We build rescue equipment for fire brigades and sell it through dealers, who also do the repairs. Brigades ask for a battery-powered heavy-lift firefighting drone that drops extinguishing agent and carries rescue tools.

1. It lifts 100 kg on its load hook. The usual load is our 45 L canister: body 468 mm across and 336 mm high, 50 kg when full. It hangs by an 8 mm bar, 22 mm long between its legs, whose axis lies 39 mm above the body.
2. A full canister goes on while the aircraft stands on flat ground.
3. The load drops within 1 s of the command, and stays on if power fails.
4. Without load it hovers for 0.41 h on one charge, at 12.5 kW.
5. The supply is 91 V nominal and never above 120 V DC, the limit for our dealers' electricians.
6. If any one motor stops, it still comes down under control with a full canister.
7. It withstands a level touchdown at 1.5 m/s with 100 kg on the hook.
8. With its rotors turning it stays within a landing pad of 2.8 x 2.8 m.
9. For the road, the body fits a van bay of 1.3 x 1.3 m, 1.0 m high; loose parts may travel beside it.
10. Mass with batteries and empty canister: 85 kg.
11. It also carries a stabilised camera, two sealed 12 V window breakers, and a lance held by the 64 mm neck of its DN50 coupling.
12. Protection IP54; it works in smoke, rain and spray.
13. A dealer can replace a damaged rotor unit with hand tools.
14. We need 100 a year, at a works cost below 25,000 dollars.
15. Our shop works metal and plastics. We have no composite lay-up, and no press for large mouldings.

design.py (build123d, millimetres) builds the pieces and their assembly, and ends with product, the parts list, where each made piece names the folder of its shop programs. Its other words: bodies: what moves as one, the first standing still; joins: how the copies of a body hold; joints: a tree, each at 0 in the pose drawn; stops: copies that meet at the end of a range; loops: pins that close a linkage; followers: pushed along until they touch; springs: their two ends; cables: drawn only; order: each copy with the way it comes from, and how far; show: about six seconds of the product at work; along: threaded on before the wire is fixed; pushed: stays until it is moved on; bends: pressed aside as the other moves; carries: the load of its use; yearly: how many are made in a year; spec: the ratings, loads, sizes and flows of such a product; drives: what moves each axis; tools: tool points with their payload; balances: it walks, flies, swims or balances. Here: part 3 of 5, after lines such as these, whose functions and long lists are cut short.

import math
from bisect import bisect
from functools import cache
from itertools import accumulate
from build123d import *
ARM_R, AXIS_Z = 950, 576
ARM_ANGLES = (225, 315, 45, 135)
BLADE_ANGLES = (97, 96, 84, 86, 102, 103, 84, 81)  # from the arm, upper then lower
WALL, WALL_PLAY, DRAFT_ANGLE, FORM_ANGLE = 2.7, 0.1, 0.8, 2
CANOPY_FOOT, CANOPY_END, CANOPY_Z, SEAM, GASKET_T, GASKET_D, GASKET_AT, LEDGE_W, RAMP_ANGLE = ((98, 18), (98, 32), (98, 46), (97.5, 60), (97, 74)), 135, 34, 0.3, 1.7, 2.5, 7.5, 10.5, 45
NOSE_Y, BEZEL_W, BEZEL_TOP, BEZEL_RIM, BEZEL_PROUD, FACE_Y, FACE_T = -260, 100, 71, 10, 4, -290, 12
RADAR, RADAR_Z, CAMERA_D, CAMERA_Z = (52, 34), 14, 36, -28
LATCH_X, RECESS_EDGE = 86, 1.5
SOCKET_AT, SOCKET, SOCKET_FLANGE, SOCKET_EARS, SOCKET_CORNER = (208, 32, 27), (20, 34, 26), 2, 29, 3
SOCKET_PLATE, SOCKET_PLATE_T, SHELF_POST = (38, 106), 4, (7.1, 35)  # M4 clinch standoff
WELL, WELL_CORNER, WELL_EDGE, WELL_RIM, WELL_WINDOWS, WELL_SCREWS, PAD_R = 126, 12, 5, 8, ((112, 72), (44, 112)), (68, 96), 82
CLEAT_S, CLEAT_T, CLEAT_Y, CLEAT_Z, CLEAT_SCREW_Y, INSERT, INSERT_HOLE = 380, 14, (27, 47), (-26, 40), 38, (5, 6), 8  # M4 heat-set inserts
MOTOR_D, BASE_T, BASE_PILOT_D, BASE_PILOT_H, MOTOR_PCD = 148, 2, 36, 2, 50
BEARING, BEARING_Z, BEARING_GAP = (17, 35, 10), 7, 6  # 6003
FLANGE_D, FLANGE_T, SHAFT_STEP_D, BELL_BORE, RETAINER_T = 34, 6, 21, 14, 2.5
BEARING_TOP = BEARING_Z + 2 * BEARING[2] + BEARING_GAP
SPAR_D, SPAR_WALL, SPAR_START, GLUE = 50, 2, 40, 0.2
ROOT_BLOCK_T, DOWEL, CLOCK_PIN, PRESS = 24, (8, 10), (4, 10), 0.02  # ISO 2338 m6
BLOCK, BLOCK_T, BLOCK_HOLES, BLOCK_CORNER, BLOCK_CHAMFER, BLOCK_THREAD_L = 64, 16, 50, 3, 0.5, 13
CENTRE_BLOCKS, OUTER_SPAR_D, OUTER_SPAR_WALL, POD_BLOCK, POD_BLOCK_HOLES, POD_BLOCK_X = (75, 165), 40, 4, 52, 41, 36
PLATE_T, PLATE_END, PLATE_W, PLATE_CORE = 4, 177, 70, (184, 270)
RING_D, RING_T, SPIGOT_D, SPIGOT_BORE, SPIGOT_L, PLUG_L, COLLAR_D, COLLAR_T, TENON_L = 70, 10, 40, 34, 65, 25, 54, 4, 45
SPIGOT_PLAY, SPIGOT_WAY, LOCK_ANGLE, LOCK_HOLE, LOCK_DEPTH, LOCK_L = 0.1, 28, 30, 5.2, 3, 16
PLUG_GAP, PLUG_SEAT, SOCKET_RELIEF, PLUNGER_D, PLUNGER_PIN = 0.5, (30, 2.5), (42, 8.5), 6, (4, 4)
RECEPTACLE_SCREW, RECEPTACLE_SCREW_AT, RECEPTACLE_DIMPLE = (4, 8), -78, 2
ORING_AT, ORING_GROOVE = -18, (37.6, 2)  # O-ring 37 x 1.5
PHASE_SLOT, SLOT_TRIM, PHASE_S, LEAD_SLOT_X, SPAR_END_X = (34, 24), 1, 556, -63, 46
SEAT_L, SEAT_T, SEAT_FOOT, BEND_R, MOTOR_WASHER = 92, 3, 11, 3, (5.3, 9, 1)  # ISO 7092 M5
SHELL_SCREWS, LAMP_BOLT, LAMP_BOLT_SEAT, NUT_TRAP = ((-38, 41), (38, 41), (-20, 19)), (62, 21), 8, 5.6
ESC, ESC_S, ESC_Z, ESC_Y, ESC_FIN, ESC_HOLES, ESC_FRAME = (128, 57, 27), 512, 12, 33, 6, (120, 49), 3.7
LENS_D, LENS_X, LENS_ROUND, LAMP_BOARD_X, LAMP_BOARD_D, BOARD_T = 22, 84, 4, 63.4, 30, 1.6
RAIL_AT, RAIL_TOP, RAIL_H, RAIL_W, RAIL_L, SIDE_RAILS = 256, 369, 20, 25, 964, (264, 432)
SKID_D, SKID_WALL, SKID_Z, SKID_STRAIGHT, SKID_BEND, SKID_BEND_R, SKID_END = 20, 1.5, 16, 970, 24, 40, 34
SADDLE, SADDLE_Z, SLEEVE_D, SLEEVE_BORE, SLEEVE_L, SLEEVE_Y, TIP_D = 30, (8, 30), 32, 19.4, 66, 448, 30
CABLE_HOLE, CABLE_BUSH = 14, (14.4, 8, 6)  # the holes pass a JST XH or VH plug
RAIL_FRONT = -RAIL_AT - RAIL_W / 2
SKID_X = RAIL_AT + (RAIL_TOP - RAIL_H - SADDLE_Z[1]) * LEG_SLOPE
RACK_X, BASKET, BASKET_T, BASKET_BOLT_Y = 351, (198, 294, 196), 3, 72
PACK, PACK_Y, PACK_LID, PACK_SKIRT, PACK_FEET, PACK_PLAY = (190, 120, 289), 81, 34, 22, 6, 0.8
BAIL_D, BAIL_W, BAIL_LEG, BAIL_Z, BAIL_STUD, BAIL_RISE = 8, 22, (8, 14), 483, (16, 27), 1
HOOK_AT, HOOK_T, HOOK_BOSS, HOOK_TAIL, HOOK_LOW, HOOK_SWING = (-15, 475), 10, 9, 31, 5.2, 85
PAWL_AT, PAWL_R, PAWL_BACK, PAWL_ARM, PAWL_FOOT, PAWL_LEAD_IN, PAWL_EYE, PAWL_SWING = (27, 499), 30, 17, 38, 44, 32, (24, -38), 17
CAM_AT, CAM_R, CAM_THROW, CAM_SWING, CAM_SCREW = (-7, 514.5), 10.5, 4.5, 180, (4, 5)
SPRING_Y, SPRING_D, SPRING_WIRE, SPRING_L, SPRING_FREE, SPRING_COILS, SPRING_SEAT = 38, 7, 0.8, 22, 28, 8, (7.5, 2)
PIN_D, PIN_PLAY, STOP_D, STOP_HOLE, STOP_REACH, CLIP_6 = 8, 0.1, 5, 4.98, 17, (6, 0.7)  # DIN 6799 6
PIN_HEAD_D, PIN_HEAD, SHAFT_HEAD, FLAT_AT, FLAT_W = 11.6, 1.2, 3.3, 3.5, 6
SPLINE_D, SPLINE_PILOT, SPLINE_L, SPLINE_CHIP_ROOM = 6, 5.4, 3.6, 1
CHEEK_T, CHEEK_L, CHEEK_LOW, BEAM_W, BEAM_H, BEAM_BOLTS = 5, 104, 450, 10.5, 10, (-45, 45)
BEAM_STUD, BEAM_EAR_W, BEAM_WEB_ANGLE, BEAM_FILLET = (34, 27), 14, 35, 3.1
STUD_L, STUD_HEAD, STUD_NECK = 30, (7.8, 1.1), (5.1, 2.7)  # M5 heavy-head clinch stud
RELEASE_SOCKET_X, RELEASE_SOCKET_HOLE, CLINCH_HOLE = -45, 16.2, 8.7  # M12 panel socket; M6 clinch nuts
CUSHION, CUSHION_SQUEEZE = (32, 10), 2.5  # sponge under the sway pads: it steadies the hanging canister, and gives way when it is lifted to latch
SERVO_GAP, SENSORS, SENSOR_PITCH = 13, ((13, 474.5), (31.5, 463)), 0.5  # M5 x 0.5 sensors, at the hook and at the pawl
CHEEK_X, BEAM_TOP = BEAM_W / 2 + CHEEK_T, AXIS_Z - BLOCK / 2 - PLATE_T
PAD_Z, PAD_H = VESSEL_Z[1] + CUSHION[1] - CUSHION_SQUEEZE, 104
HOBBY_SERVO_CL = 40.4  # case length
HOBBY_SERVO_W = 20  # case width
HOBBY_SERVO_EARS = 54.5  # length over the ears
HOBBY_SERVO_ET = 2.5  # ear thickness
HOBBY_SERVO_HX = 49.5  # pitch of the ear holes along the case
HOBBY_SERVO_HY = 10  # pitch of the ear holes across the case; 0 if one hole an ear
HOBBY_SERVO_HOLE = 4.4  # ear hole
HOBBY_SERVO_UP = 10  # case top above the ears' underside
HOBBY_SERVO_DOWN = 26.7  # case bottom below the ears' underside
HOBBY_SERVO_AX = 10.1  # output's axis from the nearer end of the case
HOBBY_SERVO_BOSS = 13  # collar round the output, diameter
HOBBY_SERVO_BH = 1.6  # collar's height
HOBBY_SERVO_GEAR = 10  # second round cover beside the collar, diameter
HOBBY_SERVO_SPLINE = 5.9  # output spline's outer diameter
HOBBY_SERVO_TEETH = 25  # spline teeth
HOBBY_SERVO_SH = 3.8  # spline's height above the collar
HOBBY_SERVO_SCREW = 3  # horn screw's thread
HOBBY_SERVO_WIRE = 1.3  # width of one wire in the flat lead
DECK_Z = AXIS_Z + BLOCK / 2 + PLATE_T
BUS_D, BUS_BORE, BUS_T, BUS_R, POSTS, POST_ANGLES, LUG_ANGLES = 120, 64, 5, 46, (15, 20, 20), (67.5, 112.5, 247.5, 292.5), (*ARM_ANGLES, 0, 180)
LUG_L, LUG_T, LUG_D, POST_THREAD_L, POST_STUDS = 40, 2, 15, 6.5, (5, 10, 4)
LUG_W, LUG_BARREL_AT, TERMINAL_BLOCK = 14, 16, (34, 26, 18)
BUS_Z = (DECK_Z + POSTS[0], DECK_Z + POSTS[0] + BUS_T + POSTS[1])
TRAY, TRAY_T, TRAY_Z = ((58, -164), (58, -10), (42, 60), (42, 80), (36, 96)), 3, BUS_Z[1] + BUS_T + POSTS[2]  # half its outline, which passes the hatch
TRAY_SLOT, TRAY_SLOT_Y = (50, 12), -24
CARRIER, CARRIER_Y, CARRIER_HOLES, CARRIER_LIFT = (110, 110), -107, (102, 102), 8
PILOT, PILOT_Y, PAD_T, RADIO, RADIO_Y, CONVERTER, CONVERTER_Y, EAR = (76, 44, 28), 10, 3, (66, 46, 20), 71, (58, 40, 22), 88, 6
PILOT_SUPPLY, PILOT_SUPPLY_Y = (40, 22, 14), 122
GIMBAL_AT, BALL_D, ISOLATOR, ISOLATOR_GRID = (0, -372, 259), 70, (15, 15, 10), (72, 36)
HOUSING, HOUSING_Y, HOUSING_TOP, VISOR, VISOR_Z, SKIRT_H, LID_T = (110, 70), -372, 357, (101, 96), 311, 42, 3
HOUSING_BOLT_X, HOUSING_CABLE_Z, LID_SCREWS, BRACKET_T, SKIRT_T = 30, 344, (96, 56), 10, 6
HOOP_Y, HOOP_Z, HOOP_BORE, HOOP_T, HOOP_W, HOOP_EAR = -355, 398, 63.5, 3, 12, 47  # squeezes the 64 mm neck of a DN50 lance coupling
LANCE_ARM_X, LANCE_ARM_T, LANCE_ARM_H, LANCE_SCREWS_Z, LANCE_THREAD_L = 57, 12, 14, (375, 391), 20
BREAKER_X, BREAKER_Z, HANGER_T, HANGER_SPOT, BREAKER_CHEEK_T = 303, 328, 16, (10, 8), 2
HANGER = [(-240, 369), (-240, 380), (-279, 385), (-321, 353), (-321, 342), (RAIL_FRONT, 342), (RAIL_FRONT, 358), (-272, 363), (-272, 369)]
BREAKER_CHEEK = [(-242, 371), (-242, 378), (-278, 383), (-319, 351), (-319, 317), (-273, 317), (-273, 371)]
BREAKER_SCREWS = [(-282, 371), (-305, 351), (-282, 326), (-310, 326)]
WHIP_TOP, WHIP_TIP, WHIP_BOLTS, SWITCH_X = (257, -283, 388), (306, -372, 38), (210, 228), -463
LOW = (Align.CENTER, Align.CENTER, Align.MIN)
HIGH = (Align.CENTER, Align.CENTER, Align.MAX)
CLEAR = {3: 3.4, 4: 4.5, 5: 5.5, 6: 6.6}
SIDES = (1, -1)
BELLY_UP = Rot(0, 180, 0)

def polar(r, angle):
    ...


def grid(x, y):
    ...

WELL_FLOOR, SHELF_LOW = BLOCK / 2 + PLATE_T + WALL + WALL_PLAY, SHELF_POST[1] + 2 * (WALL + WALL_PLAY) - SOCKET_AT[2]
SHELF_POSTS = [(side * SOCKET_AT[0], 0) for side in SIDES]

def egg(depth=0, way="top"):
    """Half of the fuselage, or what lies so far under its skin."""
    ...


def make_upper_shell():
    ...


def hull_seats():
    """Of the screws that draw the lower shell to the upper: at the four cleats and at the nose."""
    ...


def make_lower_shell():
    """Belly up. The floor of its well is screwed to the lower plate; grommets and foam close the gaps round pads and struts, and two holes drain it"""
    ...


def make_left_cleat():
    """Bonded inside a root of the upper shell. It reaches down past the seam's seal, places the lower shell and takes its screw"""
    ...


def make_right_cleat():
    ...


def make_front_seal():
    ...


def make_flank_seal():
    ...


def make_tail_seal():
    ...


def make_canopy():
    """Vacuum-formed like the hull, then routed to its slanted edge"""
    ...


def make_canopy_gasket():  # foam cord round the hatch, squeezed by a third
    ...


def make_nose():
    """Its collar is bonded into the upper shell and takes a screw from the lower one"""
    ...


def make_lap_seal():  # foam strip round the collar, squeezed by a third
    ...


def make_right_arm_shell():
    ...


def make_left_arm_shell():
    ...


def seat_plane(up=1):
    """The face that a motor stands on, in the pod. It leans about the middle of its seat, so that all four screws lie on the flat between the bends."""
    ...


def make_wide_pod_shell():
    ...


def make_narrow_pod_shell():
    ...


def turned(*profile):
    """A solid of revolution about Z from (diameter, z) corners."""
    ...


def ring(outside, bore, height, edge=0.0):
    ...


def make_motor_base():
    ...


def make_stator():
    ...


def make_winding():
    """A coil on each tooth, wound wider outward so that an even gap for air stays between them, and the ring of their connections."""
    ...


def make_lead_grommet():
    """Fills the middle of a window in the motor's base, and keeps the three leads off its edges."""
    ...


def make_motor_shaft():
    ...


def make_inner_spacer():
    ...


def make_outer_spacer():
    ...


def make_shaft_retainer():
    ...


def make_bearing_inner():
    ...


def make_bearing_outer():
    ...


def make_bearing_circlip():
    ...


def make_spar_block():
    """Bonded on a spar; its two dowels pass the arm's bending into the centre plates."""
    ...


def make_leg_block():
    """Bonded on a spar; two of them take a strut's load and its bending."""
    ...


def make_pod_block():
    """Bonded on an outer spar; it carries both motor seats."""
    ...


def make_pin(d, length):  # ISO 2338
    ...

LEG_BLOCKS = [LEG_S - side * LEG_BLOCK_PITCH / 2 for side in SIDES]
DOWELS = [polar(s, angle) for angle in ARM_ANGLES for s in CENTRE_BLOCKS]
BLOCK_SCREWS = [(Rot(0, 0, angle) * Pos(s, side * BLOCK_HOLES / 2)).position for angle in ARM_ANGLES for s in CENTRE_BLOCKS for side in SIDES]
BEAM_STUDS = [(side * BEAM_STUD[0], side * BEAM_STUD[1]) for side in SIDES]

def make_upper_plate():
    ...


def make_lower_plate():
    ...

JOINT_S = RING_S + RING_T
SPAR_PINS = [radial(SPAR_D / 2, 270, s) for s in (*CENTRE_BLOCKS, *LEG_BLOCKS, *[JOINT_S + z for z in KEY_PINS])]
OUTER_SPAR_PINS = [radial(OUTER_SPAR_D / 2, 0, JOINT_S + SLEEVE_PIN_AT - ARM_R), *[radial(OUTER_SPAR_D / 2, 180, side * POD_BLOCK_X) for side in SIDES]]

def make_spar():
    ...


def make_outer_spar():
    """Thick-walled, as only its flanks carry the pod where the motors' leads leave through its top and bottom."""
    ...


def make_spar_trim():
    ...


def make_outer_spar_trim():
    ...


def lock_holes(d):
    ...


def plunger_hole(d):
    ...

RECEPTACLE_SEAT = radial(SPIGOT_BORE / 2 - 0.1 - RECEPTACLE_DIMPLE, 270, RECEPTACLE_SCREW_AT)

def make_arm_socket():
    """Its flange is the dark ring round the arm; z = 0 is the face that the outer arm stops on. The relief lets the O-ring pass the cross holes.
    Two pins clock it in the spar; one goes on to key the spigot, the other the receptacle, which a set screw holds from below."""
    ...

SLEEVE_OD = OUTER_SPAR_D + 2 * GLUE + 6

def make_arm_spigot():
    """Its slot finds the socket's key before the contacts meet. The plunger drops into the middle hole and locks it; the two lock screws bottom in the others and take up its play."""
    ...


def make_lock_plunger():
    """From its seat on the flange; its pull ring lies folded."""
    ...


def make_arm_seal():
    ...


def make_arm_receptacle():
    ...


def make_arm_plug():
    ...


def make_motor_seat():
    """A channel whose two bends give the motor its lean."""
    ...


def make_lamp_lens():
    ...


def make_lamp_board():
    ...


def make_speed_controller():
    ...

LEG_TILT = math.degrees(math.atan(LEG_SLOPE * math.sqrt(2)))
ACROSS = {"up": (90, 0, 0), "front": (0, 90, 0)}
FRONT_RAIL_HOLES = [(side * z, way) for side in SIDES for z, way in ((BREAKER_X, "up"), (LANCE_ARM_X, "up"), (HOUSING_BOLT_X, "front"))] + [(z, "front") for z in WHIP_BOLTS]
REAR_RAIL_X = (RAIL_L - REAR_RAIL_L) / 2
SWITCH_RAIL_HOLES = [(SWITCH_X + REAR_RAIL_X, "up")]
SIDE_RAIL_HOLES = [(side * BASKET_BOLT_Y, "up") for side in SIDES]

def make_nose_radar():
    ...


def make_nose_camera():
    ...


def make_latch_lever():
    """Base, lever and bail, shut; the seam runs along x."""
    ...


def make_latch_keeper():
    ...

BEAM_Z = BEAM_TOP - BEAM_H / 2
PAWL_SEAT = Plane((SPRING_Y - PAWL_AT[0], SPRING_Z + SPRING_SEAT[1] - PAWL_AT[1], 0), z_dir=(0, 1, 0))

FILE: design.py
def make_pawl():
    """About its pin. The spring keeps its tooth under the hook, whose load points at the pin and cannot turn it; the rising hook pushes the tooth aside by its slope.
    The cam opens it by its arm, or a cord by its eye. Plated and greased against galling."""
    back, foot, hub, seat = PAWL_BACK, -PAWL_FOOT, PIN_D, PAWL_SEAT.origin.Y
    crest, root = polar(PAWL_R, 266), polar(PAWL_R, 284)
    land, arm = crest[1] - 1.5, CAM_AT[1] + CAM_THROW - CAM_R - PAWL_AT[1]
    heel, (eye, level) = crest[0] + (land - foot) * math.tan(math.radians(PAWL_LEAD_IN)), PAWL_EYE
    inside = [root, (root[0], -hub), (-hub - 3, 0), (3, arm), (back, level + 5)]
    with BuildPart() as p:
        with BuildSketch() as s:
            with BuildLine():
                RadiusArc(crest, root, -PAWL_R)
                Polyline(root, inside[1], (-hub + 1, -hub), inside[2], (-PAWL_ARM, arm - 4), (-PAWL_ARM, arm), inside[3], (5.5, seat), (back, seat), inside[4],
                         (eye + 5, level + 5), (eye + 5, foot), (heel, foot), (crest[0], land), crest)
            make_face()
            fillet(s.vertices().filter_by(lambda v: v.X > back + 1 or min(math.dist((v.X, v.Y), at) for at in inside) < 0.01), 3)
            Circle(PIN_D / 2, mode=Mode.SUBTRACT)
            with Locations(PAWL_EYE):
                Circle(2, mode=Mode.SUBTRACT)
        extrude(amount=HOOK_T / 2, both=True)
        with Locations(PAWL_SEAT):
            Hole(SPRING_SEAT[0] / 2, SPRING_SEAT[1])
    return p.part


def make_pawl_cam():
    """About its shaft. Half a turn of the servo swings the pawl by 16 degrees: 0.4 N m frees 100 kg when greased, and 2 N m when dry."""
    with BuildPart() as p:
        with BuildSketch():
            with Locations((0, CAM_THROW)):
                Circle(CAM_R)
            Circle(PIN_D / 2, mode=Mode.SUBTRACT)
        extrude(amount=HOOK_T / 2, both=True)
        with Locations(Plane((-CAM_R, 0, 0), z_dir=(-1, 0, 0))):
            Hole(CAM_SCREW[0] / 2, CAM_R)
    return p.part


def make_pawl_spring():
    return ring(SPRING_D, SPRING_D - 2 * SPRING_WIRE, SPRING_L)


STOP_AT = tuple(c + a + b for c, a, b in zip(HOOK_AT, polar(STOP_REACH, -HOOK_SWING), polar(HOOK_LOW + STOP_D / 2, -HOOK_SWING - 90)))
SERVO_SCREWS = [(CAM_AT[0] + HOBBY_SERVO_AX - HOBBY_SERVO_CL / 2 + y, CAM_AT[1] + z) for y, z in grid(HOBBY_SERVO_HX, HOBBY_SERVO_HY)]


def make_release_cheek():
    """Its mouth leads the bail into the slot; the notch in its top passes the beam's web."""
    end, slot = CHEEK_L / 2, BAIL_D / 2 + 0.5
    with BuildPart() as p:
        with BuildSketch():
            Polygon((-end, BEAM_TOP), (-end, CHEEK_LOW + 32), (20 - end, CHEEK_LOW), (-slot - 7, CHEEK_LOW), (-slot, CHEEK_LOW + 12), (slot, CHEEK_LOW + 12),
                    (slot + 7, CHEEK_LOW), (end - 18, CHEEK_LOW), (end, CHEEK_LOW + 32), (end, BEAM_TOP), align=None)
            with Locations((0, BAIL_Z + BAIL_RISE - 20)):
                SlotCenterToCenter(40, 2 * slot, rotation=90, mode=Mode.SUBTRACT)
            with Locations((0, BEAM_TOP)):
                RectangleRounded(2 * BEAM_STUD[1] + BEAM_EAR_W + 2 * BEAM_FILLET + 1, 2 * BEAM_H + 3, 1, mode=Mode.SUBTRACT)
            for places, d in (([HOOK_AT, PAWL_AT, CAM_AT], PIN_D), ([STOP_AT], STOP_HOLE), (SENSORS, 5), (SERVO_SCREWS, 3), ([(y, BEAM_Z) for y in BEAM_BOLTS], CLEAR[5])):
                with Locations(*places):
                    Circle(d / 2, mode=Mode.SUBTRACT)
        extrude(amount=CHEEK_T)
    return p.part


BEAM_EARS = [(y, -x) for x, y in BEAM_STUDS]


def make_payload_beam():
    """Spaces the cheeks; its two ears hang on studs under the lower plate, and the slanted web between them takes their twist."""
    end = BEAM_STUD[1] + BEAM_EAR_W / 2
    tip = BEAM_STUD[0] + BEAM_EAR_W / 2 / math.tan(math.radians(45 - BEAM_WEB_ANGLE / 2))
    root = 2 * end * math.tan(math.radians(BEAM_WEB_ANGLE)) - tip
    with BuildPart() as p:
        with BuildSketch() as s:
            Polygon((end, -tip), (end, root), (-end, tip), (-end, -root), align=None)
            fillet(s.vertices().filter_by(lambda v: abs(v.Y) > BEAM_W), BEAM_EAR_W / 2)
            Rectangle(CHEEK_L, BEAM_W)
            fillet(s.vertices().filter_by(lambda v: abs(v.X) < CHEEK_L / 2 - 1 and abs(v.Y) < BEAM_W), BEAM_FILLET)
            with Locations(*BEAM_EARS):
                Circle(CLEAR[5] / 2, mode=Mode.SUBTRACT)
        extrude(amount=BEAM_H / 2, both=True)
        with Locations(*[Plane.XZ * Pos(y, 0) for y in BEAM_BOLTS]):
            Hole(CLEAR[5] / 2)
        with Locations(Plane((SPRING_Y, 0, -BEAM_H / 2), z_dir=(0, 0, -1))):
            Hole(SPRING_SEAT[0] / 2, SPRING_SEAT[1])
    return p.part


def make_thumb_nut():  # sizes of DIN 466 M5
    return turned((5, 0), (10, 0), (10, 6.5), (19, 6.5), (20, 7), (20, 11), (19, 11.5), (5, 11.5))


def make_release_socket():  # M12 A, front mount; the plug comes from +z
    return turned((0, -19), (7, -19), (7, -15), (16, -15), (16, 0), (20, 0), (20, 3.6), (19.2, 4), (12, 4), (12, -5), (8.4, -5), (8.4, 3.5), (0, 3.5))


def make_socket_nut():
    with BuildPart() as p:
        with BuildSketch():
            RegularPolygon(9.5, 6, major_radius=False)
            Circle(8, mode=Mode.SUBTRACT)
        extrude(amount=3)
    return p.part


def make_release_plug():  # M12 A, angled; about the socket's seat
    with BuildPart() as p:
        add(turned((8.6, -4), (12, -4), (12, 4), (15, 4), (15, 14), (13, 15), (13, 29), (11, 31), (0, 31), (0, 4), (8.6, 4)))
        with Locations(Plane((0, 0, 24), z_dir=(0, 1, 0))):
            Cone(6, 4.5, 28, align=LOW)
    return p.part


PIN_GROOVE = (-CHEEK_X - 1.4, -CHEEK_X - 0.5)


def pin_profile(head):
    d, (low, high) = PIN_D - PIN_PLAY, PIN_GROOVE
    return [(0, high - 3), (d - 1, high - 3), (d, high - 2.5), (d, low), (CLIP_6[0], low), (CLIP_6[0], high), (d, high),
            (d, CHEEK_X), (PIN_HEAD_D, CHEEK_X), (PIN_HEAD_D, CHEEK_X + head), (0, CHEEK_X + head)]


def make_hook_pin():
    return turned(*pin_profile(PIN_HEAD))


def spline_outline():
    """Socket for the 25-tooth spline of a standard servo."""
    pitch, root, tip = 360 / HOBBY_SERVO_TEETH, SPLINE_PILOT / 2 - 0.1, SPLINE_D / 2
    return [polar(r, pitch * (k + share)) for k in range(HOBBY_SERVO_TEETH) for r, share in ((tip, -1 / 6), (root, -1 / 6), (root, 1 / 6), (tip, 1 / 6))]


def make_pawl_shaft():
    """Its head takes the servo's spline; the flat takes the set screw of the pawl's cam."""
    with BuildPart() as p:
        add(turned(*pin_profile(SHAFT_HEAD)))
        with Locations((0, 0, CHEEK_X + SHAFT_HEAD)):
            Hole(SPLINE_PILOT / 2, SPLINE_L + SPLINE_CHIP_ROOM)
        with BuildSketch(Plane.XY.offset(CHEEK_X + SHAFT_HEAD)):
            Polygon(*spline_outline(), align=None)
        extrude(amount=-SPLINE_L, mode=Mode.SUBTRACT)
        with Locations((FLAT_AT, 0, 0)):
            Box(2, PIN_D, FLAT_W, align=(Align.MIN, Align.CENTER, Align.CENTER), mode=Mode.SUBTRACT)
    return p.part


def make_pin_clip():
    with BuildPart() as p:
        add(ring(12, CLIP_6[0], CLIP_6[1]))
        Box(10, 5.2, 2, align=(Align.MIN, Align.CENTER, Align.CENTER), mode=Mode.SUBTRACT)
    return p.part


def make_hobby_servo_case():
    mid = HOBBY_SERVO_AX - HOBBY_SERVO_CL / 2
    with BuildPart() as case:
        with Locations((mid, 0, (HOBBY_SERVO_UP - HOBBY_SERVO_DOWN) / 2)):
            Box(HOBBY_SERVO_CL, HOBBY_SERVO_W, HOBBY_SERVO_UP + HOBBY_SERVO_DOWN)
        fillet(case.edges().filter_by(Axis.Z), HOBBY_SERVO_W * 0.05)
        for z in (HOBBY_SERVO_UP - 0.28 * (HOBBY_SERVO_UP + HOBBY_SERVO_DOWN) * 0.5, 0.25 * HOBBY_SERVO_UP - 0.75 * HOBBY_SERVO_DOWN):  # seams between lid, middle and floor
            with BuildSketch(Plane.XY.offset(z)):
                with Locations((mid, 0)):
                    Rectangle(HOBBY_SERVO_CL + 1, HOBBY_SERVO_W + 1)
                    Rectangle(HOBBY_SERVO_CL - 0.5, HOBBY_SERVO_W - 0.5, mode=Mode.SUBTRACT)
            extrude(amount=0.25, mode=Mode.SUBTRACT)
        with BuildSketch():
            with Locations((mid, 0)):
                RectangleRounded(HOBBY_SERVO_EARS, HOBBY_SERVO_W, HOBBY_SERVO_W * 0.08)
                with Locations(*[(x, y) for x in (-HOBBY_SERVO_HX / 2, HOBBY_SERVO_HX / 2) for y in (-HOBBY_SERVO_HY / 2, HOBBY_SERVO_HY / 2)]):
                    Circle(HOBBY_SERVO_HOLE / 2, mode=Mode.SUBTRACT)
        extrude(amount=HOBBY_SERVO_ET)
        with Locations((0, 0, HOBBY_SERVO_UP + HOBBY_SERVO_BH / 2)):
            Cylinder(HOBBY_SERVO_BOSS / 2, HOBBY_SERVO_BH)
        with Locations((-HOBBY_SERVO_BOSS / 2 - HOBBY_SERVO_GEAR * 0.15, 0, HOBBY_SERVO_UP + HOBBY_SERVO_BH / 2)):
            Cylinder(HOBBY_SERVO_GEAR / 2, HOBBY_SERVO_BH)
        with Locations((0, 0, HOBBY_SERVO_UP + HOBBY_SERVO_BH)):
            Hole(HOBBY_SERVO_SPLINE / 2 + 0.2, 2)
        with Locations((HOBBY_SERVO_AX, 0, 4 - HOBBY_SERVO_DOWN)):
            Box(3, 3 * HOBBY_SERVO_WIRE + 0.6, HOBBY_SERVO_WIRE + 0.6, mode=Mode.SUBTRACT)  # where the lead comes out
    return case.part


def make_hobby_servo_output():
    low, top = HOBBY_SERVO_UP + HOBBY_SERVO_BH - 2, HOBBY_SERVO_UP + HOBBY_SERVO_BH + HOBBY_SERVO_SH
    with BuildPart() as output:
        with Locations((0, 0, (low + top) / 2)):
            Cylinder(HOBBY_SERVO_SPLINE / 2, top - low)
        with Locations((0, 0, top - HOBBY_SERVO_SH / 2 + 0.2)):
            with PolarLocations(HOBBY_SERVO_SPLINE / 2, HOBBY_SERVO_TEETH):
                Box(0.1 * HOBBY_SERVO_SPLINE, 1.3 * HOBBY_SERVO_SPLINE / HOBBY_SERVO_TEETH, HOBBY_SERVO_SH - 0.4, mode=Mode.SUBTRACT)  # between the teeth
        with Locations((0, 0, top)):
            Hole(HOBBY_SERVO_SCREW / 2, HOBBY_SERVO_SH + 1)
    return output.part


def make_servo_spacer():
    return ring(6, 3.2, SERVO_GAP)


def make_hook_sensor():
    return turned((0, -CHEEK_T + 0.5), (5, -CHEEK_T + 0.5), (5, 0), (8, 0), (8, 3), (5, 3), (5, 20), (0, 20))


def make_sway_pad():
    return turned((0, 0), (32, 0), (36, 2), (36, 8), (14, 14), (6, 14), (6, PAD_H), (0, PAD_H))


def make_sway_cushion():
    with BuildPart() as p:
        Cylinder(CUSHION[0] / 2, CUSHION[1], align=HIGH)
    return p.part


# Power and avionics


def make_bus_ring():
    with BuildPart() as p:
        add(ring(BUS_D, BUS_BORE, BUS_T))
        for angles, d in ((POST_ANGLES, CLEAR[4]), (LUG_ANGLES, 5)):
            with Locations(*[polar(BUS_R, a) for a in angles]):
                Hole(d / 2)
    return p.part


def tongue():
    with BuildSketch(mode=Mode.PRIVATE) as s:
        with Locations((LUG_BARREL_AT / 2, 0)):
            SlotOverall(LUG_BARREL_AT + LUG_W, LUG_W)
        Circle(2.65, mode=Mode.SUBTRACT)
    return s.sketch


def make_cable_lug():
    with BuildPart() as p:
        extrude(tongue(), LUG_T)
        with Locations(Plane.YZ.offset(LUG_BARREL_AT) * Pos(0, LUG_D / 2 - 1)):
            Cylinder(LUG_D / 2, LUG_L - LUG_BARREL_AT, align=LOW)
    return p.part


def terminal_block(size):
    """A potted case on a tongue that is screwed to the positive ring."""
    with BuildPart() as p:
        with Locations((LUG_BARREL_AT, 0, LUG_D / 2 - 1)):
            Box(*size, align=(Align.MIN, Align.CENTER, Align.CENTER))
        fillet(p.edges().filter_by(Axis.X), 2)
        extrude(tongue(), LUG_T)
    return p.part


def make_fuse_block():
    return terminal_block(TERMINAL_BLOCK)


def make_power_sensor():
    return terminal_block((LUG_L - LUG_BARREL_AT, *TERMINAL_BLOCK[1:]))


def make_terminal_cap():
    """Covers a tongue and its screw."""
    with BuildPart() as p:
        for grow, height, mode in ((2, LUG_T + 4.5, Mode.ADD), (0.1, LUG_T + 3, Mode.SUBTRACT)):
            with BuildSketch():
                Circle(LUG_W / 2 + grow)
                Rectangle(LUG_BARREL_AT - 0.1, LUG_W + 2 * grow, align=(Align.MIN, Align.CENTER))
            extrude(amount=height, mode=mode)
    return p.part


def post(height, d, stud):
    """A hexagon post with a tapped top and a stud."""
    with BuildPart() as p:
        with BuildSketch():
            RegularPolygon(d, 6, major_radius=False)
        extrude(amount=height)
        with Locations((0, 0, height)):
            Hole(d / 2, POST_THREAD_L)
        Cylinder(d / 2, stud, align=HIGH)
    return p.part


def make_short_post():
    return post(POSTS[0], 4, POST_STUDS[0])


def make_long_post():
    return post(POSTS[1], 4, POST_STUDS[1])


def make_board_post():
    return post(CARRIER_LIFT, 3, POST_STUDS[2])


RADIO_SCREWS = [(side * (RADIO[0] + EAR) / 2, RADIO_Y) for side in SIDES]
CARRIER_POSTS = [(x, y + CARRIER_Y) for x, y in grid(*CARRIER_HOLES)]


def make_tray():
    with BuildPart() as p:
        with BuildSketch() as s:
            Polygon(*TRAY, *[(-x, y) for x, y in TRAY[::-1]], align=None)
            fillet(s.vertices(), 6)
            with Locations((0, TRAY_SLOT_Y)):
                SlotOverall(*TRAY_SLOT, mode=Mode.SUBTRACT)
            for places, d in (([polar(BUS_R, a) for a in POST_ANGLES], CLEAR[4]), (RADIO_SCREWS + CARRIER_POSTS, 3)):
                with Locations(*places):
                    Circle(d / 2, mode=Mode.SUBTRACT)
        extrude(amount=TRAY_T)
    return p.part


def make_carrier_board():
    with BuildPart() as p:
        with BuildSketch():
            Rectangle(*CARRIER)
            with Locations(*grid(*CARRIER_HOLES)):
                Circle(1.6, mode=Mode.SUBTRACT)
        extrude(amount=BOARD_T)
    return p.part


def finned_unit(size):
    """A cased module with cooling ribs and two ears."""
    with BuildPart() as p:
        Box(*size, align=LOW)
        with Locations((0, 0, size[2])):
            with GridLocations(6, 0, int(size[0] / 6) - 1, 1):
                Box(3, size[1], 8, mode=Mode.SUBTRACT)
        with BuildSketch():
            RectangleRounded(size[0] + 2 * EAR + 2, 14, 3)
            with GridLocations(size[0] + EAR, 0, 2, 1):
                Circle(1.6, mode=Mode.SUBTRACT)
        extrude(amount=2)
    return p.part


def make_converter():
    return finned_unit(CONVERTER)


def make_pilot_supply():
    return finned_unit(PILOT_SUPPLY)


def make_radio():
    return finned_unit(RADIO)


def make_flight_controller():
    with BuildPart() as p:
        Box(*PILOT[:2], 14, align=LOW)
        Box(38, 38, PILOT[2], align=LOW)
        fillet(p.edges().filter_by(Axis.Z), 1.4)
        with Locations(*[(x, y, 14) for x, y in grid(58, 20)]):
            Box(6, 14, 10, mode=Mode.SUBTRACT)
    return p.part


def make_damping_pad():
    with BuildPart() as p:
        with BuildSketch():
            RectangleRounded(*PILOT[:2], 3)
        extrude(amount=PAD_T)
    return p.part


# Camera, lance clamp and window breakers, in the aircraft's frame

LID_HOLES = [(x, y + HOUSING_Y) for x, y in grid(*LID_SCREWS)]
ISOLATORS = [(x, y + HOUSING_Y) for x, y in grid(*ISOLATOR_GRID)]
HOUSING_CABLE = Plane((0, HOUSING_Y + HOUSING[1] / 2 - 3, HOUSING_CABLE_Z), z_dir=(0, 1, 0))


def make_gimbal_housing():
    """Open below for the gimbal; its tail is bolted to the front rail, and its visor shields the camera."""
    high = HOUSING_TOP - VISOR_Z
    with BuildPart() as p:
        with BuildSketch(Plane.XY.offset(VISOR_Z)):
            with Locations((0, HOUSING_Y + 18)):
                Ellipse(*VISOR)
            with Locations((0, HOUSING_Y + HOUSING[1] / 2)):
                Rectangle(300, 200, align=(Align.CENTER, Align.MAX), mode=Mode.INTERSECT)
        extrude(amount=4)
        with BuildSketch(Plane.XY.offset(VISOR_Z)):
            with Locations((0, HOUSING_Y + 18)):
                Ellipse(VISOR[0] - 0.5, VISOR[1] - 0.5)
                Ellipse(VISOR[0] - 0.5 - SKIRT_T, VISOR[1] - 0.5 - SKIRT_T, mode=Mode.SUBTRACT)
            with Locations((0, HOUSING_Y + HOUSING[1] / 2)):
                Rectangle(300, 36, align=(Align.CENTER, Align.MAX), mode=Mode.INTERSECT)
        extrude(amount=-SKIRT_H)
        with BuildSketch(Plane.XY.offset(VISOR_Z)):
            with Locations((0, HOUSING_Y)):
                RectangleRounded(*HOUSING, 9)
        extrude(amount=high)
        front, back = HOUSING_Y - HOUSING[1] / 2, HOUSING_Y + HOUSING[1] / 2
        with BuildSketch(Plane.YZ):
            Polygon((front + 1, VISOR_Z + 2), (front + 1, HOUSING_TOP - 10), (front - 40, VISOR_Z + 2), align=None)
        extrude(amount=2, both=True)
        with BuildSketch(Plane.XZ.offset(-HOUSING_Y - 10)):
            Polygon((-VISOR[0] + 6, VISOR_Z + 2), (VISOR[0] - 6, VISOR_Z + 2), (HOUSING[0] / 2, HOUSING_TOP - 22), (-HOUSING[0] / 2, HOUSING_TOP - 22), align=None)
        extrude(amount=2, both=True)
        with BuildSketch(Plane.YZ):  # tail
            Polygon((back - 1, VISOR_Z + 10), (RAIL_FRONT, RAIL_TOP - RAIL_H - 8), (RAIL_FRONT, RAIL_TOP), (RAIL_FRONT - BRACKET_T, RAIL_TOP),
                    (RAIL_FRONT - BRACKET_T, HOUSING_TOP - 4), (back - 1, HOUSING_TOP - 4), align=None)
        extrude(amount=HOUSING[0] / 2 - 10, both=True)
        with Locations((0, RAIL_FRONT - BRACKET_T, RAIL_TOP)):
            Box(HOUSING[0] - 28, RAIL_FRONT - BRACKET_T - back - 2, 24, align=(Align.CENTER, Align.MAX, Align.MAX), mode=Mode.SUBTRACT)
        with BuildSketch(Plane.XY.offset(VISOR_Z)):
            with Locations((0, HOUSING_Y)):
                RectangleRounded(HOUSING[0] - 6, HOUSING[1] - 6, 6)
            with Locations(*LID_HOLES):
                Circle(5, mode=Mode.SUBTRACT)
        extrude(amount=high, mode=Mode.SUBTRACT)
        with Locations(*[(x, y, HOUSING_TOP) for x, y in LID_HOLES]):
            Hole(1.15, 14)
        with Locations(*[Plane((side * HOUSING_BOLT_X, RAIL_FRONT, RAIL_TOP - RAIL_H / 2), z_dir=(0, 1, 0)) for side in SIDES]):
            Hole(CLEAR[5] / 2, BRACKET_T + 1)
        with Locations(HOUSING_CABLE):
            Cylinder(CABLE_HOLE / 2, 30, align=LOW, mode=Mode.SUBTRACT)
    return p.part


def make_housing_lid():
    with BuildPart() as p:
        with BuildSketch():
            with Locations((0, HOUSING_Y)):
                RectangleRounded(*HOUSING, 9)
            with Locations(*LID_HOLES):
                Circle(CLEAR[3] / 2, mode=Mode.SUBTRACT)
            with Locations(*ISOLATORS):
                Circle(CLEAR[4] / 2, mode=Mode.SUBTRACT)
        extrude(amount=LID_T)
    return p.part


def make_isolator():
    d, high, stud = ISOLATOR
    return turned((0, 0), (d, 0), (d, 1.5), (d - 3, high / 2), (d, high - 1.5), (d, high), (4, high), (4, high + stud), (0, high + stud))


def make_gimbal_base():
    """About the ball's centre, like the three parts below."""
    top = HOUSING_TOP - ISOLATOR[1] - GIMBAL_AT[2]
    with BuildPart() as p:
        with BuildSketch(Plane.XY.offset(top)):
            RectangleRounded(ISOLATOR_GRID[0] + 16, ISOLATOR_GRID[1] + 16, 8)
        extrude(amount=-6)
        with Locations((0, 0, top)):
            Cylinder(20, top - 56, align=HIGH)
    return p.part


def make_gimbal_yaw_arm():
    r = BALL_D / 2
    with BuildPart() as p:
        with Locations((0, 0, 55.7)):
            Cylinder(19, 13, align=HIGH)
        with BuildSketch(Plane.YZ):
            Polygon((0, 49), (0, 43), (r + 14, 43), (r + 22, 33), (r + 22, 0), (r + 29, 0), (r + 29, 36), (r + 18, 49), align=None)
        extrude(amount=11, both=True)
        with Locations(Plane.XZ.offset(-r - 29)):
            Cylinder(16, 17, align=LOW)
    return p.part


def make_gimbal_roll_fork():
    r = BALL_D / 2
    with BuildPart() as p:
        with BuildSketch():
            Polygon((-r - 7, 0), (-r - 1, 0), (-r - 1, r - 8), (8 - r, r + 2), (r - 8, r + 2), (r + 1, r - 8), (r + 1, 0),
                    (r + 7, 0), (r + 7, r - 5), (r - 5, r + 8), (5 - r, r + 8), (-r - 7, r - 5), align=None)
        extrude(amount=10, both=True)
        with Locations(Plane.XZ.offset(-r - 11.7)):
            Cylinder(15, 6, align=LOW)
        for side in SIDES:
            with Locations(Plane((side * (r - 4.7), 0, 0), z_dir=(side, 0, 0))):
                Cylinder(17, 12.7, align=LOW)
    return p.part


def make_gimbal_camera():
    r = BALL_D / 2
    with BuildPart() as p:
        Sphere(r)
        Box(2 * r - 10, 2 * r, 2 * r, mode=Mode.INTERSECT)
        with Locations(Plane.XZ.offset(r - 8)):
            Cylinder(22, 10, align=LOW, mode=Mode.SUBTRACT)
            with Locations((-7, 3)):
                Cylinder(9, 3, align=LOW)
                Cylinder(7, 3, align=LOW, mode=Mode.SUBTRACT)
            with Locations((11, -4)):
                Cylinder(5, 2, align=LOW)
    return p.part


LANCE_ARM_SCREWS = [(side * LANCE_ARM_X, z - HOOP_Z) for side in SIDES for z in LANCE_SCREWS_Z]
LANCE_ARM_FRONT = HOOP_Y + HOOP_W / 2


def make_lance_saddle():
    """Lower half of the clamp for a DN50 lance coupling, about the lance's axis. It clears the gimbal's housing and hangs on the two arms."""
    foot, low, end = HOUSING_TOP + LID_T + 0.5 - HOOP_Z, RAIL_TOP - HOOP_Z, LANCE_ARM_X + LANCE_ARM_T / 2
    corners = [(20, foot), (29, low), (end, low), (end, -1)]
    with BuildPart() as p:
        with BuildSketch():
            Polygon(*corners, *[(-x, y) for x, y in corners[::-1]], align=None)
            Circle(HOOP_BORE / 2, mode=Mode.SUBTRACT)
            with Locations(*LANCE_ARM_SCREWS):
                Circle(CLEAR[5] / 2, mode=Mode.SUBTRACT)
        extrude(amount=HOOP_W / 2, both=True)
        with Locations(*[Plane((side * HOOP_EAR, -1, 0), z_dir=(0, 1, 0)) for side in SIDES]):
            Hole(3, LANCE_THREAD_L)
    return p.part

def make_lance_arm():
    """Bolted on the front rail, with its heel on the rail's face; it takes the lance's weight and recoil past the housing."""
    front, back, top = LANCE_ARM_FRONT, RAIL_FRONT + RAIL_W, RAIL_TOP + LANCE_ARM_H
    with BuildPart() as p:
        with BuildSketch():
            Polygon((back, RAIL_TOP), (back, top), (RAIL_FRONT - 10, top), (front + LANCE_THREAD_L, HOOP_Z - 1), (front, HOOP_Z - 1), (front, RAIL_TOP),
                    (front + LANCE_THREAD_L, RAIL_TOP), (RAIL_FRONT - 10, RAIL_TOP - RAIL_H), (RAIL_FRONT, RAIL_TOP - RAIL_H), (RAIL_FRONT, RAIL_TOP), align=None)
        extrude(amount=LANCE_ARM_T / 2, both=True)
        with Locations(Plane((-RAIL_AT, top, 0), z_dir=(0, 1, 0))):
            Hole(CLEAR[5] / 2, LANCE_ARM_H)
        with Locations(*[Plane((front, z, 0), z_dir=(-1, 0, 0)) for z in LANCE_SCREWS_Z]):
            Hole(2.5, LANCE_THREAD_L - 2)
    return p.part


def make_lance_hoop():
    with BuildPart() as p:
        with BuildSketch() as s:
            Circle(HOOP_BORE / 2 + HOOP_T)
            with Locations((0, -1)):
                Rectangle(2 * HOOP_EAR + 14, 4, align=(Align.CENTER, Align.MIN))
                Rectangle(200, 100, align=(Align.CENTER, Align.MIN), mode=Mode.INTERSECT)
            Circle(HOOP_BORE / 2, mode=Mode.SUBTRACT)
            fillet(s.vertices().filter_by(lambda v: v.Y > 2 and abs(v.X) < HOOP_EAR), 3)
        extrude(amount=HOOP_W / 2, both=True)
        with Locations(*[Plane((side * HOOP_EAR, 3, 0), z_dir=(0, 1, 0)) for side in SIDES]):
            Hole(CLEAR[6] / 2, 4)
    return p.part


def make_eye_bolt():
    with BuildPart() as p:
        add(turned((0, -18), (6, -18), (6, 0), (14, 0), (12, 5), (0, 5)))
        with Locations((0, 0, 15)):
            Torus(10, 3, rotation=(90, 0, 0))
    return p.part


def make_breaker_hanger():
    """Its heel lies on the rail's front, so that it cannot turn about its bolt."""
    with BuildPart() as p:
        with BuildSketch() as s:
            Polygon(*HANGER, align=None)
            fillet(s.vertices().filter_by(lambda v: (v.X, v.Y) in HANGER[-2:]), 3.1)
            with Locations(*BREAKER_SCREWS[:2]):
                Circle(1.5, mode=Mode.SUBTRACT)
        extrude(amount=HANGER_T / 2, both=True)
        with Locations(Plane((-RAIL_AT, RAIL_TOP + HANGER_SPOT[1], 0), z_dir=(0, 1, 0))):
            Hole(CLEAR[5] / 2, 10)
            Cylinder(HANGER_SPOT[0] / 2, 10, align=LOW, mode=Mode.SUBTRACT)
    return p.part


def make_breaker_cheek():
    with BuildPart() as p:
        with BuildSketch():
            Polygon(*BREAKER_CHEEK, align=None)
            with Locations(*BREAKER_SCREWS):
                Circle(CLEAR[3] / 2, mode=Mode.SUBTRACT)
        extrude(amount=BREAKER_CHEEK_T / 2, both=True)
    return p.part


def make_breaker_body():
    """Along z, which points forward; y is up."""
    with BuildPart() as p:
        with Locations((0, -3, 270)):
            Box(HANGER_T, 24, 52, align=LOW)
        with Locations((0, -8, 0)):
            add(turned((0, 192), (10, 192), (14, 202), (HANGER_T - 0.5, 210), (HANGER_T - 0.5, 271), (0, 271)))
        with Locations((0, -19, 228)):
            Box(8, 12, 14)
        with Locations(*[Plane((0, z - BREAKER_Z, -y), z_dir=(1, 0, 0)) for y, z in BREAKER_SCREWS[2:]]):
            Hole(1.5)
    return p.part


def make_breaker_collar():
    return turned((0, 322), (32, 322), (38, 325), (38, 331), (35, 331), (35, 335), (38, 335), (38, 341), (35, 343), (27, 343), (27, 339), (0, 339))


def make_breaker_barrel():
    return turned((0, 339), (26, 339), (24, 345), (11, 346), (11, 352), (15, 353), (15, 412), (0, 412))


def make_breaker_cap():
    return turned((0, 412), (17, 412), (18, 414), (18, 444), (14, 448), (8, 448), (8, 444), (0, 444))


WHIP_L = math.dist(WHIP_TOP, WHIP_TIP)


def make_whip_antenna():
    rings = [corner for z in (62, 70, 78) for corner in ((21, z), (24, z + 1), (24, z + 4), (21, z + 5))]
    return turned((0, 0), (12, 0), (16, 4), (16, 40), (21, 50), *rings, (21, 88), (8, 96), (6, WHIP_L - 20), (4, WHIP_L), (0, WHIP_L))


def make_whip_bracket():
    with BuildPart() as p:
        with Locations((WHIP_BOLTS[0] - 8, RAIL_FRONT, RAIL_TOP - RAIL_H / 2)):
            Box(72, BRACKET_T, 16, align=(Align.MIN, Align.MAX, Align.CENTER))
        with BuildSketch(Plane.XY.offset(RAIL_TOP - RAIL_H / 2)):
            with Locations((WHIP_TOP[0] + 4, RAIL_FRONT - 12)):
                SlotOverall(48, 26, rotation=90)
            with Locations((WHIP_TOP[0], RAIL_FRONT)):
                Rectangle(60, 60, align=(Align.CENTER, Align.MAX), mode=Mode.INTERSECT)
        extrude(amount=7, both=True)
        with Locations(Plane(WHIP_TOP, z_dir=Vector(WHIP_TOP) - Vector(WHIP_TIP))):
            Hole(8.1, 50)
        with Locations(*[Plane((x, RAIL_FRONT, RAIL_TOP - RAIL_H / 2), z_dir=(0, 1, 0)) for x in WHIP_BOLTS]):
            Hole(CLEAR[5] / 2, BRACKET_T)
    return p.part


def make_arming_switch():
    with BuildPart() as p:
        Box(38, RAIL_W + 4, 6, align=LOW)
        with Locations((-13, 0, 6)):
            Box(12, 16, 14, align=LOW)
        with Locations(Location((-13, 0, 19), (0, -35, 0))):
            Cone(1.5, 2.5, 22, align=LOW)
        Hole(CLEAR[5] / 2)
    return p.part


# Standard fasteners

HEADS = {"ISO4762": {3: (5.5, 3), 4: (7, 4), 5: (8.5, 5), 6: (10, 6)}, "ISO7380": {3: (5.7, 1.65), 4: (7.6, 2.2), 5: (9.5, 2.75), 6: (10.5, 3.3)}, "TAPPING": {2.9: (5.5, 2.4)}}
NUTS = {4: (7, 3.2, 5), 5: (8, 4.7, 6.2)}


@cache
def make_screw(standard, d, length):
    head, high = HEADS[standard][d]
    crown = [(head, high * 0.9), (head * 0.9, high)] if standard == "ISO4762" else [(head, high * 0.15), (head * 0.9, high * 0.4), (head * 0.7, high * 0.75), (head * 0.5, high)]
    with BuildPart() as p:
        add(turned((0, -length), (d * 0.76, -length), (d, 0.12 * d - length), (d, 0), (head, 0), *crown, (0, high)))
        with BuildSketch(Plane.XY.offset(high)):
            RegularPolygon(d * (0.46 if standard == "ISO4762" else 0.34), 6)
        extrude(amount=-high * 0.55, mode=Mode.SUBTRACT)
    return p.part


def make_nut(d):  # ISO 10511
    flats, hexagon, height = NUTS[d]
    with BuildPart() as p:
        with BuildSketch():
            RegularPolygon(flats / 2, 6, major_radius=False)
        extrude(amount=hexagon)
        Cylinder(flats * 0.46, height, align=LOW)
        Hole(d / 2)
    return p.part


def make_lamp_nut():  # ISO 4032 M3
    with BuildPart() as p:
        with BuildSketch():
            RegularPolygon(5.5 / 2, 6, major_radius=False)
            Circle(1.5, mode=Mode.SUBTRACT)
        extrude(amount=2.4)
    return p.part


def make_set_screw(d, length):  # ISO 4026
    return turned((0, -length), (d * 0.7, -length), (d, 0.15 * d - length), (d, 0), (0, 0))


def make_washer(bore, outside, thickness):
    return ring(outside, bore, thickness)


def make_clinch_stud():
    (head, high), (neck, deep) = STUD_HEAD, STUD_NECK
    return turned((0, -high), (head, -high), (head, 0), (neck, 0), (neck, deep), (5, deep), (5, STUD_L - 0.6), (3.8, STUD_L), (0, STUD_L))


def make_clinch_standoff():  # M4
    return ring(SHELF_POST[0], 4, SHELF_POST[1])


def make_insert():  # M4, heat-set
    with BuildPart() as p:
        Cylinder(INSERT[0] / 2, INSERT[1], align=HIGH)
        Hole(2)
    return p.part


def make_clinch_nut():  # M6
    return turned((6, -0.9), (CLINCH_HOLE, -0.9), (CLINCH_HOLE, 0), (11, 0), (11, 4), (6, 4))


# Where the copies stand

HULL = Pos(0, 0, AXIS_Z)
ALONG = Location(Plane.YZ)  # a piece's z along x, its x and y along y and z
FORWARD = Location(Plane.XZ)  # a piece's z toward the nose, its y up
FLIP = Rot(180, 0, 0)
ARMS = [HULL * Rot(0, 0, angle) for angle in ARM_ANGLES]
SPARS = [arm * ALONG * Rot(0, 0, 90) for arm in ARMS]
OUTER_SPARS = [arm * Pos(ARM_R, 0, 0) * ALONG for arm in ARMS]
JOINTS = [arm * Pos(JOINT_S, 0, 0) * ALONG for arm in ARMS]
PODS = [arm * Pos(ARM_R, 0, 0) * Rot(180 * (k % 2), 0, 0) for k, arm in enumerate(ARMS)]  # each wider on its battery side
SEATS = [pod_at * Rot(0, 180 * ((k + lower) % 2), 0) for k, pod_at in enumerate(PODS) for lower in (0, 1)]  # upper, then lower
MOTORS = [pod_at * Location(seat_plane(1 - 2 * ((k + lower) % 2))) for k, pod_at in enumerate(PODS) for lower in (0, 1)]
ROTORS = [motor * Rot(0, 0, angle * (1 - 2 * (k % 2))) for k, (motor, angle) in enumerate(zip(MOTORS, BLADE_ANGLES))]
FLANKS = [arm * Location(Plane((ESC_S, side * ESC_Y, ESC_Z), (-side, 0, 0), (0, side, 0))) for arm in ARMS for side in SIDES]
LEG_TURNS = [(1, 0), (1, 180), (-1, 0), (-1, 180)]  # left pieces at front left and rear right, then right pieces
RAIL_Z = RAIL_TOP - RAIL_H / 2
REAR_ENDS = [Pos(0, RAIL_AT, 0) * Rot(0, 0, turn) for turn in (0, 180)]  # right, then left
RAILS = [Pos(0, -RAIL_AT, RAIL_Z) * ALONG, *[end * Pos(-REAR_RAIL_X, 0, RAIL_Z) * ALONG for end in REAR_ENDS],
         *[Pos(side * x, 0, RAIL_Z) * FORWARD for side in SIDES for x in SIDE_RAILS]]
RACKS = [Rot(0, 0, turn) * Pos(RACK_X, 0, RAIL_TOP) for turn in (0, 180)]
PACKS = [rack * Pos(0, side * PACK_Y, BASKET_T) for rack in RACKS for side in SIDES]
SOCKETS = [Rot(0, 0, turn) * HULL * Pos(SOCKET_AT[0], side * SOCKET_AT[1], SOCKET_AT[2]) for turn in (0, 180) for side in SIDES]
SKID_ENDS = [Pos(side * SKID_X, 0, SKID_Z) * Rot(0, 0, turn) for side in SIDES for turn in (0, 180)]
LUGS = [Rot(0, 0, angle) * Pos(BUS_R, 0, z + BUS_T) for z in BUS_Z for angle in LUG_ANGLES]
SERVO = Location(Plane((CHEEK_X + SERVO_GAP + HOBBY_SERVO_ET, *CAM_AT), (0, 1, 0), (-1, 0, 0)))
RELEASE_SOCKET = Pos(RELEASE_SOCKET_X, 0, BEAM_TOP) * Rot(0, 180, 0)
BREAKERS = [Pos(side * BREAKER_X, 0, BREAKER_Z) * FORWARD for side in SIDES]
WHIP = Location(Plane(WHIP_TOP, z_dir=Vector(WHIP_TIP) - Vector(WHIP_TOP)))
HOOP = Pos(0, HOOP_Y, HOOP_Z) * FORWARD
TRAY_TOP = TRAY_Z + TRAY_T
CARRIER_Z = TRAY_TOP + CARRIER_LIFT


def leaning(hand, turn, reach, z):
    """A leg or strut whose foot stands so far out in x and y."""
    return Rot(0, 0, turn) * Location((hand * reach, -reach, z), (1, hand, 0), -LEG_TILT)


FEET = [leaning(*at, SKID_X, SADDLE_Z[1]) for at in LEG_TURNS]


def rail_bushes(way):
    """The rail's number and the place of each bush that lies this way."""
    holes = [FRONT_RAIL_HOLES, SWITCH_RAIL_HOLES, [], *[SIDE_RAIL_HOLES] * 4]
    return [(k, at * Location((0, 0, z), ACROSS[way])) for k, at in enumerate(RAILS) for z, across in holes[k] if across == way]


def facing(point, way):
    return Location(Plane(point, z_dir=way))


def on_skin(start, way):
    """Where a line from inside leaves the fuselage, with y up the slope."""
    point, normal = max(egg().find_intersection_points(Axis(start, way)), key=lambda hit: hit[0].dot(Vector(way)))
    return HULL * Location(Plane(point, Vector(0, 0, 1).cross(normal), normal))


def on_belly(x, y):
    """The middle of the belly's wall under this place."""
    depth = max(hit.Z for hit, _ in egg(0, "belly").find_intersection_points(Axis((x, y, 1), (0, 0, 1))))
    return HULL * Pos(x, y, WALL / 2 - depth)


def clock_pins(k):
    """An arm's pins: in its spar's four blocks, the socket's two, and in the spigot and the pod's two blocks. proud: how far each one's head stands above its tube."""
    block, pod = (BLOCK - SPAR_D) / 2, (POD_BLOCK - OUTER_SPAR_D) / 2
    return [tube * Location(hole.offset(proud - CLOCK_PIN[1])) for tube, holes, prouds in
            ((SPARS[k], SPAR_PINS, (*[block] * 4, 2, 0)), (OUTER_SPARS[k], OUTER_SPAR_PINS, ((SLEEVE_OD - OUTER_SPAR_D) / 2, pod, pod))) for hole, proud in zip(holes, prouds)]


def bolt_circle(pcd, z):
    return [Pos(*polar(pcd / 2, 45 + 90 * k), z) for k in range(4)]


if __name__ == "__main__":
    def copies(piece, places):
        return [place * piece for place in places]

    m3x8, m4x8, m5x12, tapping = make_screw("ISO7380", 3, 8), make_screw("ISO7380", 4, 8), make_screw("ISO7380", 5, 12), make_screw("TAPPING", 2.9, 9.5)
    lens, nut = make_lamp_lens(), make_nut(5)
    latches = [on_skin((side * LATCH_X, -200, CANOPY_Z), (0, -1, 0)) for side in SIDES] + [on_skin((0.5, CANOPY_END, 0), (0, 0, 1))]
    housing_bolts, bracket, rail_back = [side * HOUSING_BOLT_X for side in SIDES], RAIL_FRONT - BRACKET_T, RAIL_FRONT + RAIL_W
    assembly = Compound(children=[
        Pos(0, 0, BEAM_TOP) * make_lower_plate(),  # Lower plate-1
        Pos(0, 0, DECK_Z - PLATE_T) * make_upper_plate(),  # Upper plate-1
        *copies(make_spar(), SPARS),  # Spar
        *copies(make_spar_block(), [arm * Pos(s, 0, 0) * ALONG for arm in ARMS for s in CENTRE_BLOCKS]),  # Spar block
        *copies(make_leg_block(), [arm * Pos(s, 0, 0) * ALONG for arm in ARMS for s in LEG_BLOCKS]),  # Leg block
        *copies(make_pin(*DOWEL), [HULL * Pos(x, y, 0) * turn * Pos(0, 0, BLOCK / 2 + PLATE_T - DOWEL[1]) for x, y in DOWELS for turn in (Pos(), FLIP)]),  # Root dowel
        *copies(make_pin(*CLOCK_PIN), [at for k in range(4) for at in clock_pins(k)]),  # Clocking pin
        *copies(make_spar_trim(), [at * Pos(0, 0, PHASE_S) * Rot(0, 0, turn) for at in SPARS for turn in (0, 180)]),  # Spar trim
        *copies(m5x12, [HULL * turn * Pos(at.X, at.Y, BLOCK / 2 + PLATE_T) for turn in (FLIP, Pos()) for at in BLOCK_SCREWS]),  # Plate screw
        HULL * make_upper_shell(),  # Upper shell-1
        HULL * BELLY_UP * make_lower_shell(),  # Lower shell-1
        *copies(make_right_cleat(), ARMS[::2]),  # Right cleat
        *copies(make_left_cleat(), ARMS[1::2]),  # Left cleat
        *copies(make_insert(), [HULL * seat * Pos(0, 0, -WALL - 0.4) for seat in hull_seats()]),  # Hull insert
        *copies(m4x8, [HULL * seat for seat in hull_seats()] + [HULL * Pos(x, y, -SHELF_LOW) * FLIP for x, y in SHELF_POSTS]),  # Hull screw
        *copies(m4x8, [HULL * Pos(x, y, -WELL_FLOOR) * FLIP for x, y in grid(*WELL_SCREWS)]),  # Well screw
        *copies(make_front_seal(), [HULL, HULL * BELLY_UP]),  # Front seal
        *copies(make_flank_seal(), [HULL, HULL * BELLY_UP]),  # Flank seal
        HULL * make_tail_seal(),  # Tail seal-1
        *copies(make_lap_seal(), [arm * FORWARD for arm in ARMS]),  # Lap seal
        HULL * make_nose(),  # Nose-1
        HULL * make_canopy_gasket(),  # Canopy gasket-1
        HULL * make_canopy(),  # Canopy-1
        *copies(make_latch_lever(), latches),  # Latch lever
        *copies(make_latch_keeper(), latches),  # Latch keeper
        HULL * Pos(0, FACE_Y, RADAR_Z) * FORWARD * make_nose_radar(),  # Nose radar-1
        HULL * Pos(0, FACE_Y, CAMERA_Z) * FORWARD * make_nose_camera(),  # Nose camera-1
        *copies(make_right_arm_shell(), [arm * FORWARD for arm in ARMS]),  # Right arm shell
        *copies(make_left_arm_shell(), [arm * FORWARD * FLIP for arm in ARMS]),  # Left arm shell
        *copies(make_speed_controller(), FLANKS),  # Speed controller
        *copies(make_screw("TAPPING", 2.9, 25), [flank * Pos(x, y, ESC[2] - ESC_FIN - 2.5) for flank in FLANKS for x, y in grid(*ESC_HOLES)]),  # Controller screw
        *copies(make_arm_socket(), JOINTS),  # Arm socket
        *copies(make_arm_receptacle(), [joint * Pos(0, 0, -SPIGOT_L - PLUG_GAP) for joint in JOINTS]),  # Arm receptacle
        *copies(make_set_screw(*RECEPTACLE_SCREW), [joint * Location(RECEPTACLE_SEAT.offset(RECEPTACLE_SCREW[1])) for joint in JOINTS]),  # Receptacle screw
        *copies(make_arm_spigot(), JOINTS),  # Arm spigot
        *copies(make_arm_plug(), [joint * Pos(0, 0, -SPIGOT_L) for joint in JOINTS]),  # Arm plug
        *copies(make_arm_seal(), [joint * Pos(0, 0, ORING_AT) for joint in JOINTS]),  # Arm seal
        *copies(make_set_screw(5, LOCK_L), [joint * Location(hole.offset(LOCK_L - LOCK_DEPTH)) for joint in JOINTS for hole in lock_holes(SPIGOT_D)]),  # Lock screw
        *copies(make_lock_plunger(), [joint * Location(plunger_hole(RING_D)) for joint in JOINTS]),  # Lock plunger
        *copies(make_outer_spar(), OUTER_SPARS),  # Outer spar
        *copies(make_outer_spar_trim(), [at * Pos(0, 0, LEAD_SLOT_X) * Rot(0, 0, turn) for at in OUTER_SPARS for turn in (0, 180)]),  # Outer spar trim
        *copies(make_pod_block(), [arm * Pos(ARM_R - side * POD_BLOCK_X, 0, 0) * ALONG * Rot(0, 0, 90) for arm in ARMS for side in SIDES]),  # Pod block
        *copies(make_motor_seat(), SEATS),  # Motor seat
        *copies(m5x12, [seat * facing((x * POD_BLOCK_X, side * (POD_BLOCK / 2 + SEAT_T), POD_BLOCK_HOLES / 2), (0, side, 0)) for seat in SEATS for side in SIDES for x in SIDES]),  # Seat screw
        *copies(make_wide_pod_shell(), [at * FORWARD for at in PODS]),  # Wide pod shell
        *copies(make_narrow_pod_shell(), [at * FORWARD * FLIP for at in PODS]),  # Narrow pod shell
        *copies(m3x8, [at * facing((x, side * (POD_BLOCK / 2 + SEAT_T + 4), up * z), (0, side, 0)) for at in PODS for side in SIDES for x, z in SHELL_SCREWS for up in SIDES]),  # Shell screw
        *copies(make_screw("ISO7380", 3, 20), [at * FORWARD * FLIP * Pos(LAMP_BOLT[0], up * LAMP_BOLT[1], LAMP_BOLT_SEAT) for at in PODS for up in SIDES]),  # Lamp bolt
        *copies(make_lamp_nut(), [at * FORWARD * Pos(LAMP_BOLT[0], up * LAMP_BOLT[1], LAMP_BOLT_SEAT) for at in PODS for up in SIDES]),  # Lamp nut
        *copies(make_lamp_board(), [at * Pos(LAMP_BOARD_X, 0, 0) * ALONG for at in PODS]),  # Lamp board
        *copies(lens, [at * ALONG for at in PODS[::3]]),  # Green lens
        *copies(lens, [at * ALONG for at in PODS[1:3]]),  # Red lens
        *copies(make_motor_base(), MOTORS),  # Motor base
        *copies(make_washer(*MOTOR_WASHER), [motor * at * FLIP for motor in MOTORS for at in bolt_circle(MOTOR_PCD, -SEAT_T)]),  # Motor washer
        *copies(make_screw("ISO4762", 5, 16), [motor * at * FLIP for motor in MOTORS for at in bolt_circle(MOTOR_PCD, -SEAT_T - MOTOR_WASHER[2])]),  # Motor screw
        *copies(make_stator(), MOTORS),  # Stator
        *copies(make_winding(), MOTORS),  # Winding
        *copies(make_lead_grommet(), MOTORS),  # Lead grommet
        *copies(make_bearing_outer(), [motor * Pos(0, 0, z) for motor in MOTORS for z in (BEARING_Z, BEARING_TOP - BEARING[2])]),  # Bearing outer
        *copies(make_bearing_inner(), [motor * Pos(0, 0, z) for motor in MOTORS for z in (BEARING_Z, BEARING_TOP - BEARING[2])]),  # Bearing inner
        *copies(make_outer_spacer(), [motor * Pos(0, 0, BEARING_Z + BEARING[2]) for motor in MOTORS]),  # Outer spacer
        *copies(make_inner_spacer(), [motor * Pos(0, 0, BEARING_Z + BEARING[2]) for motor in MOTORS]),  # Inner spacer
        *copies(make_bearing_circlip(), [motor * Pos(0, 0, BEARING_TOP) for motor in MOTORS]),  # Bearing circlip
        *copies(make_motor_shaft(), ROTORS),  # Motor shaft
        *copies(make_shaft_retainer(), [motor * Pos(0, 0, BEARING_Z - RETAINER_T) for motor in MOTORS]),  # Shaft retainer
        *copies(make_screw("ISO7380", 6, 12), [motor * Pos(0, 0, BEARING_Z - RETAINER_T) * FLIP for motor in MOTORS]),  # Shaft screw
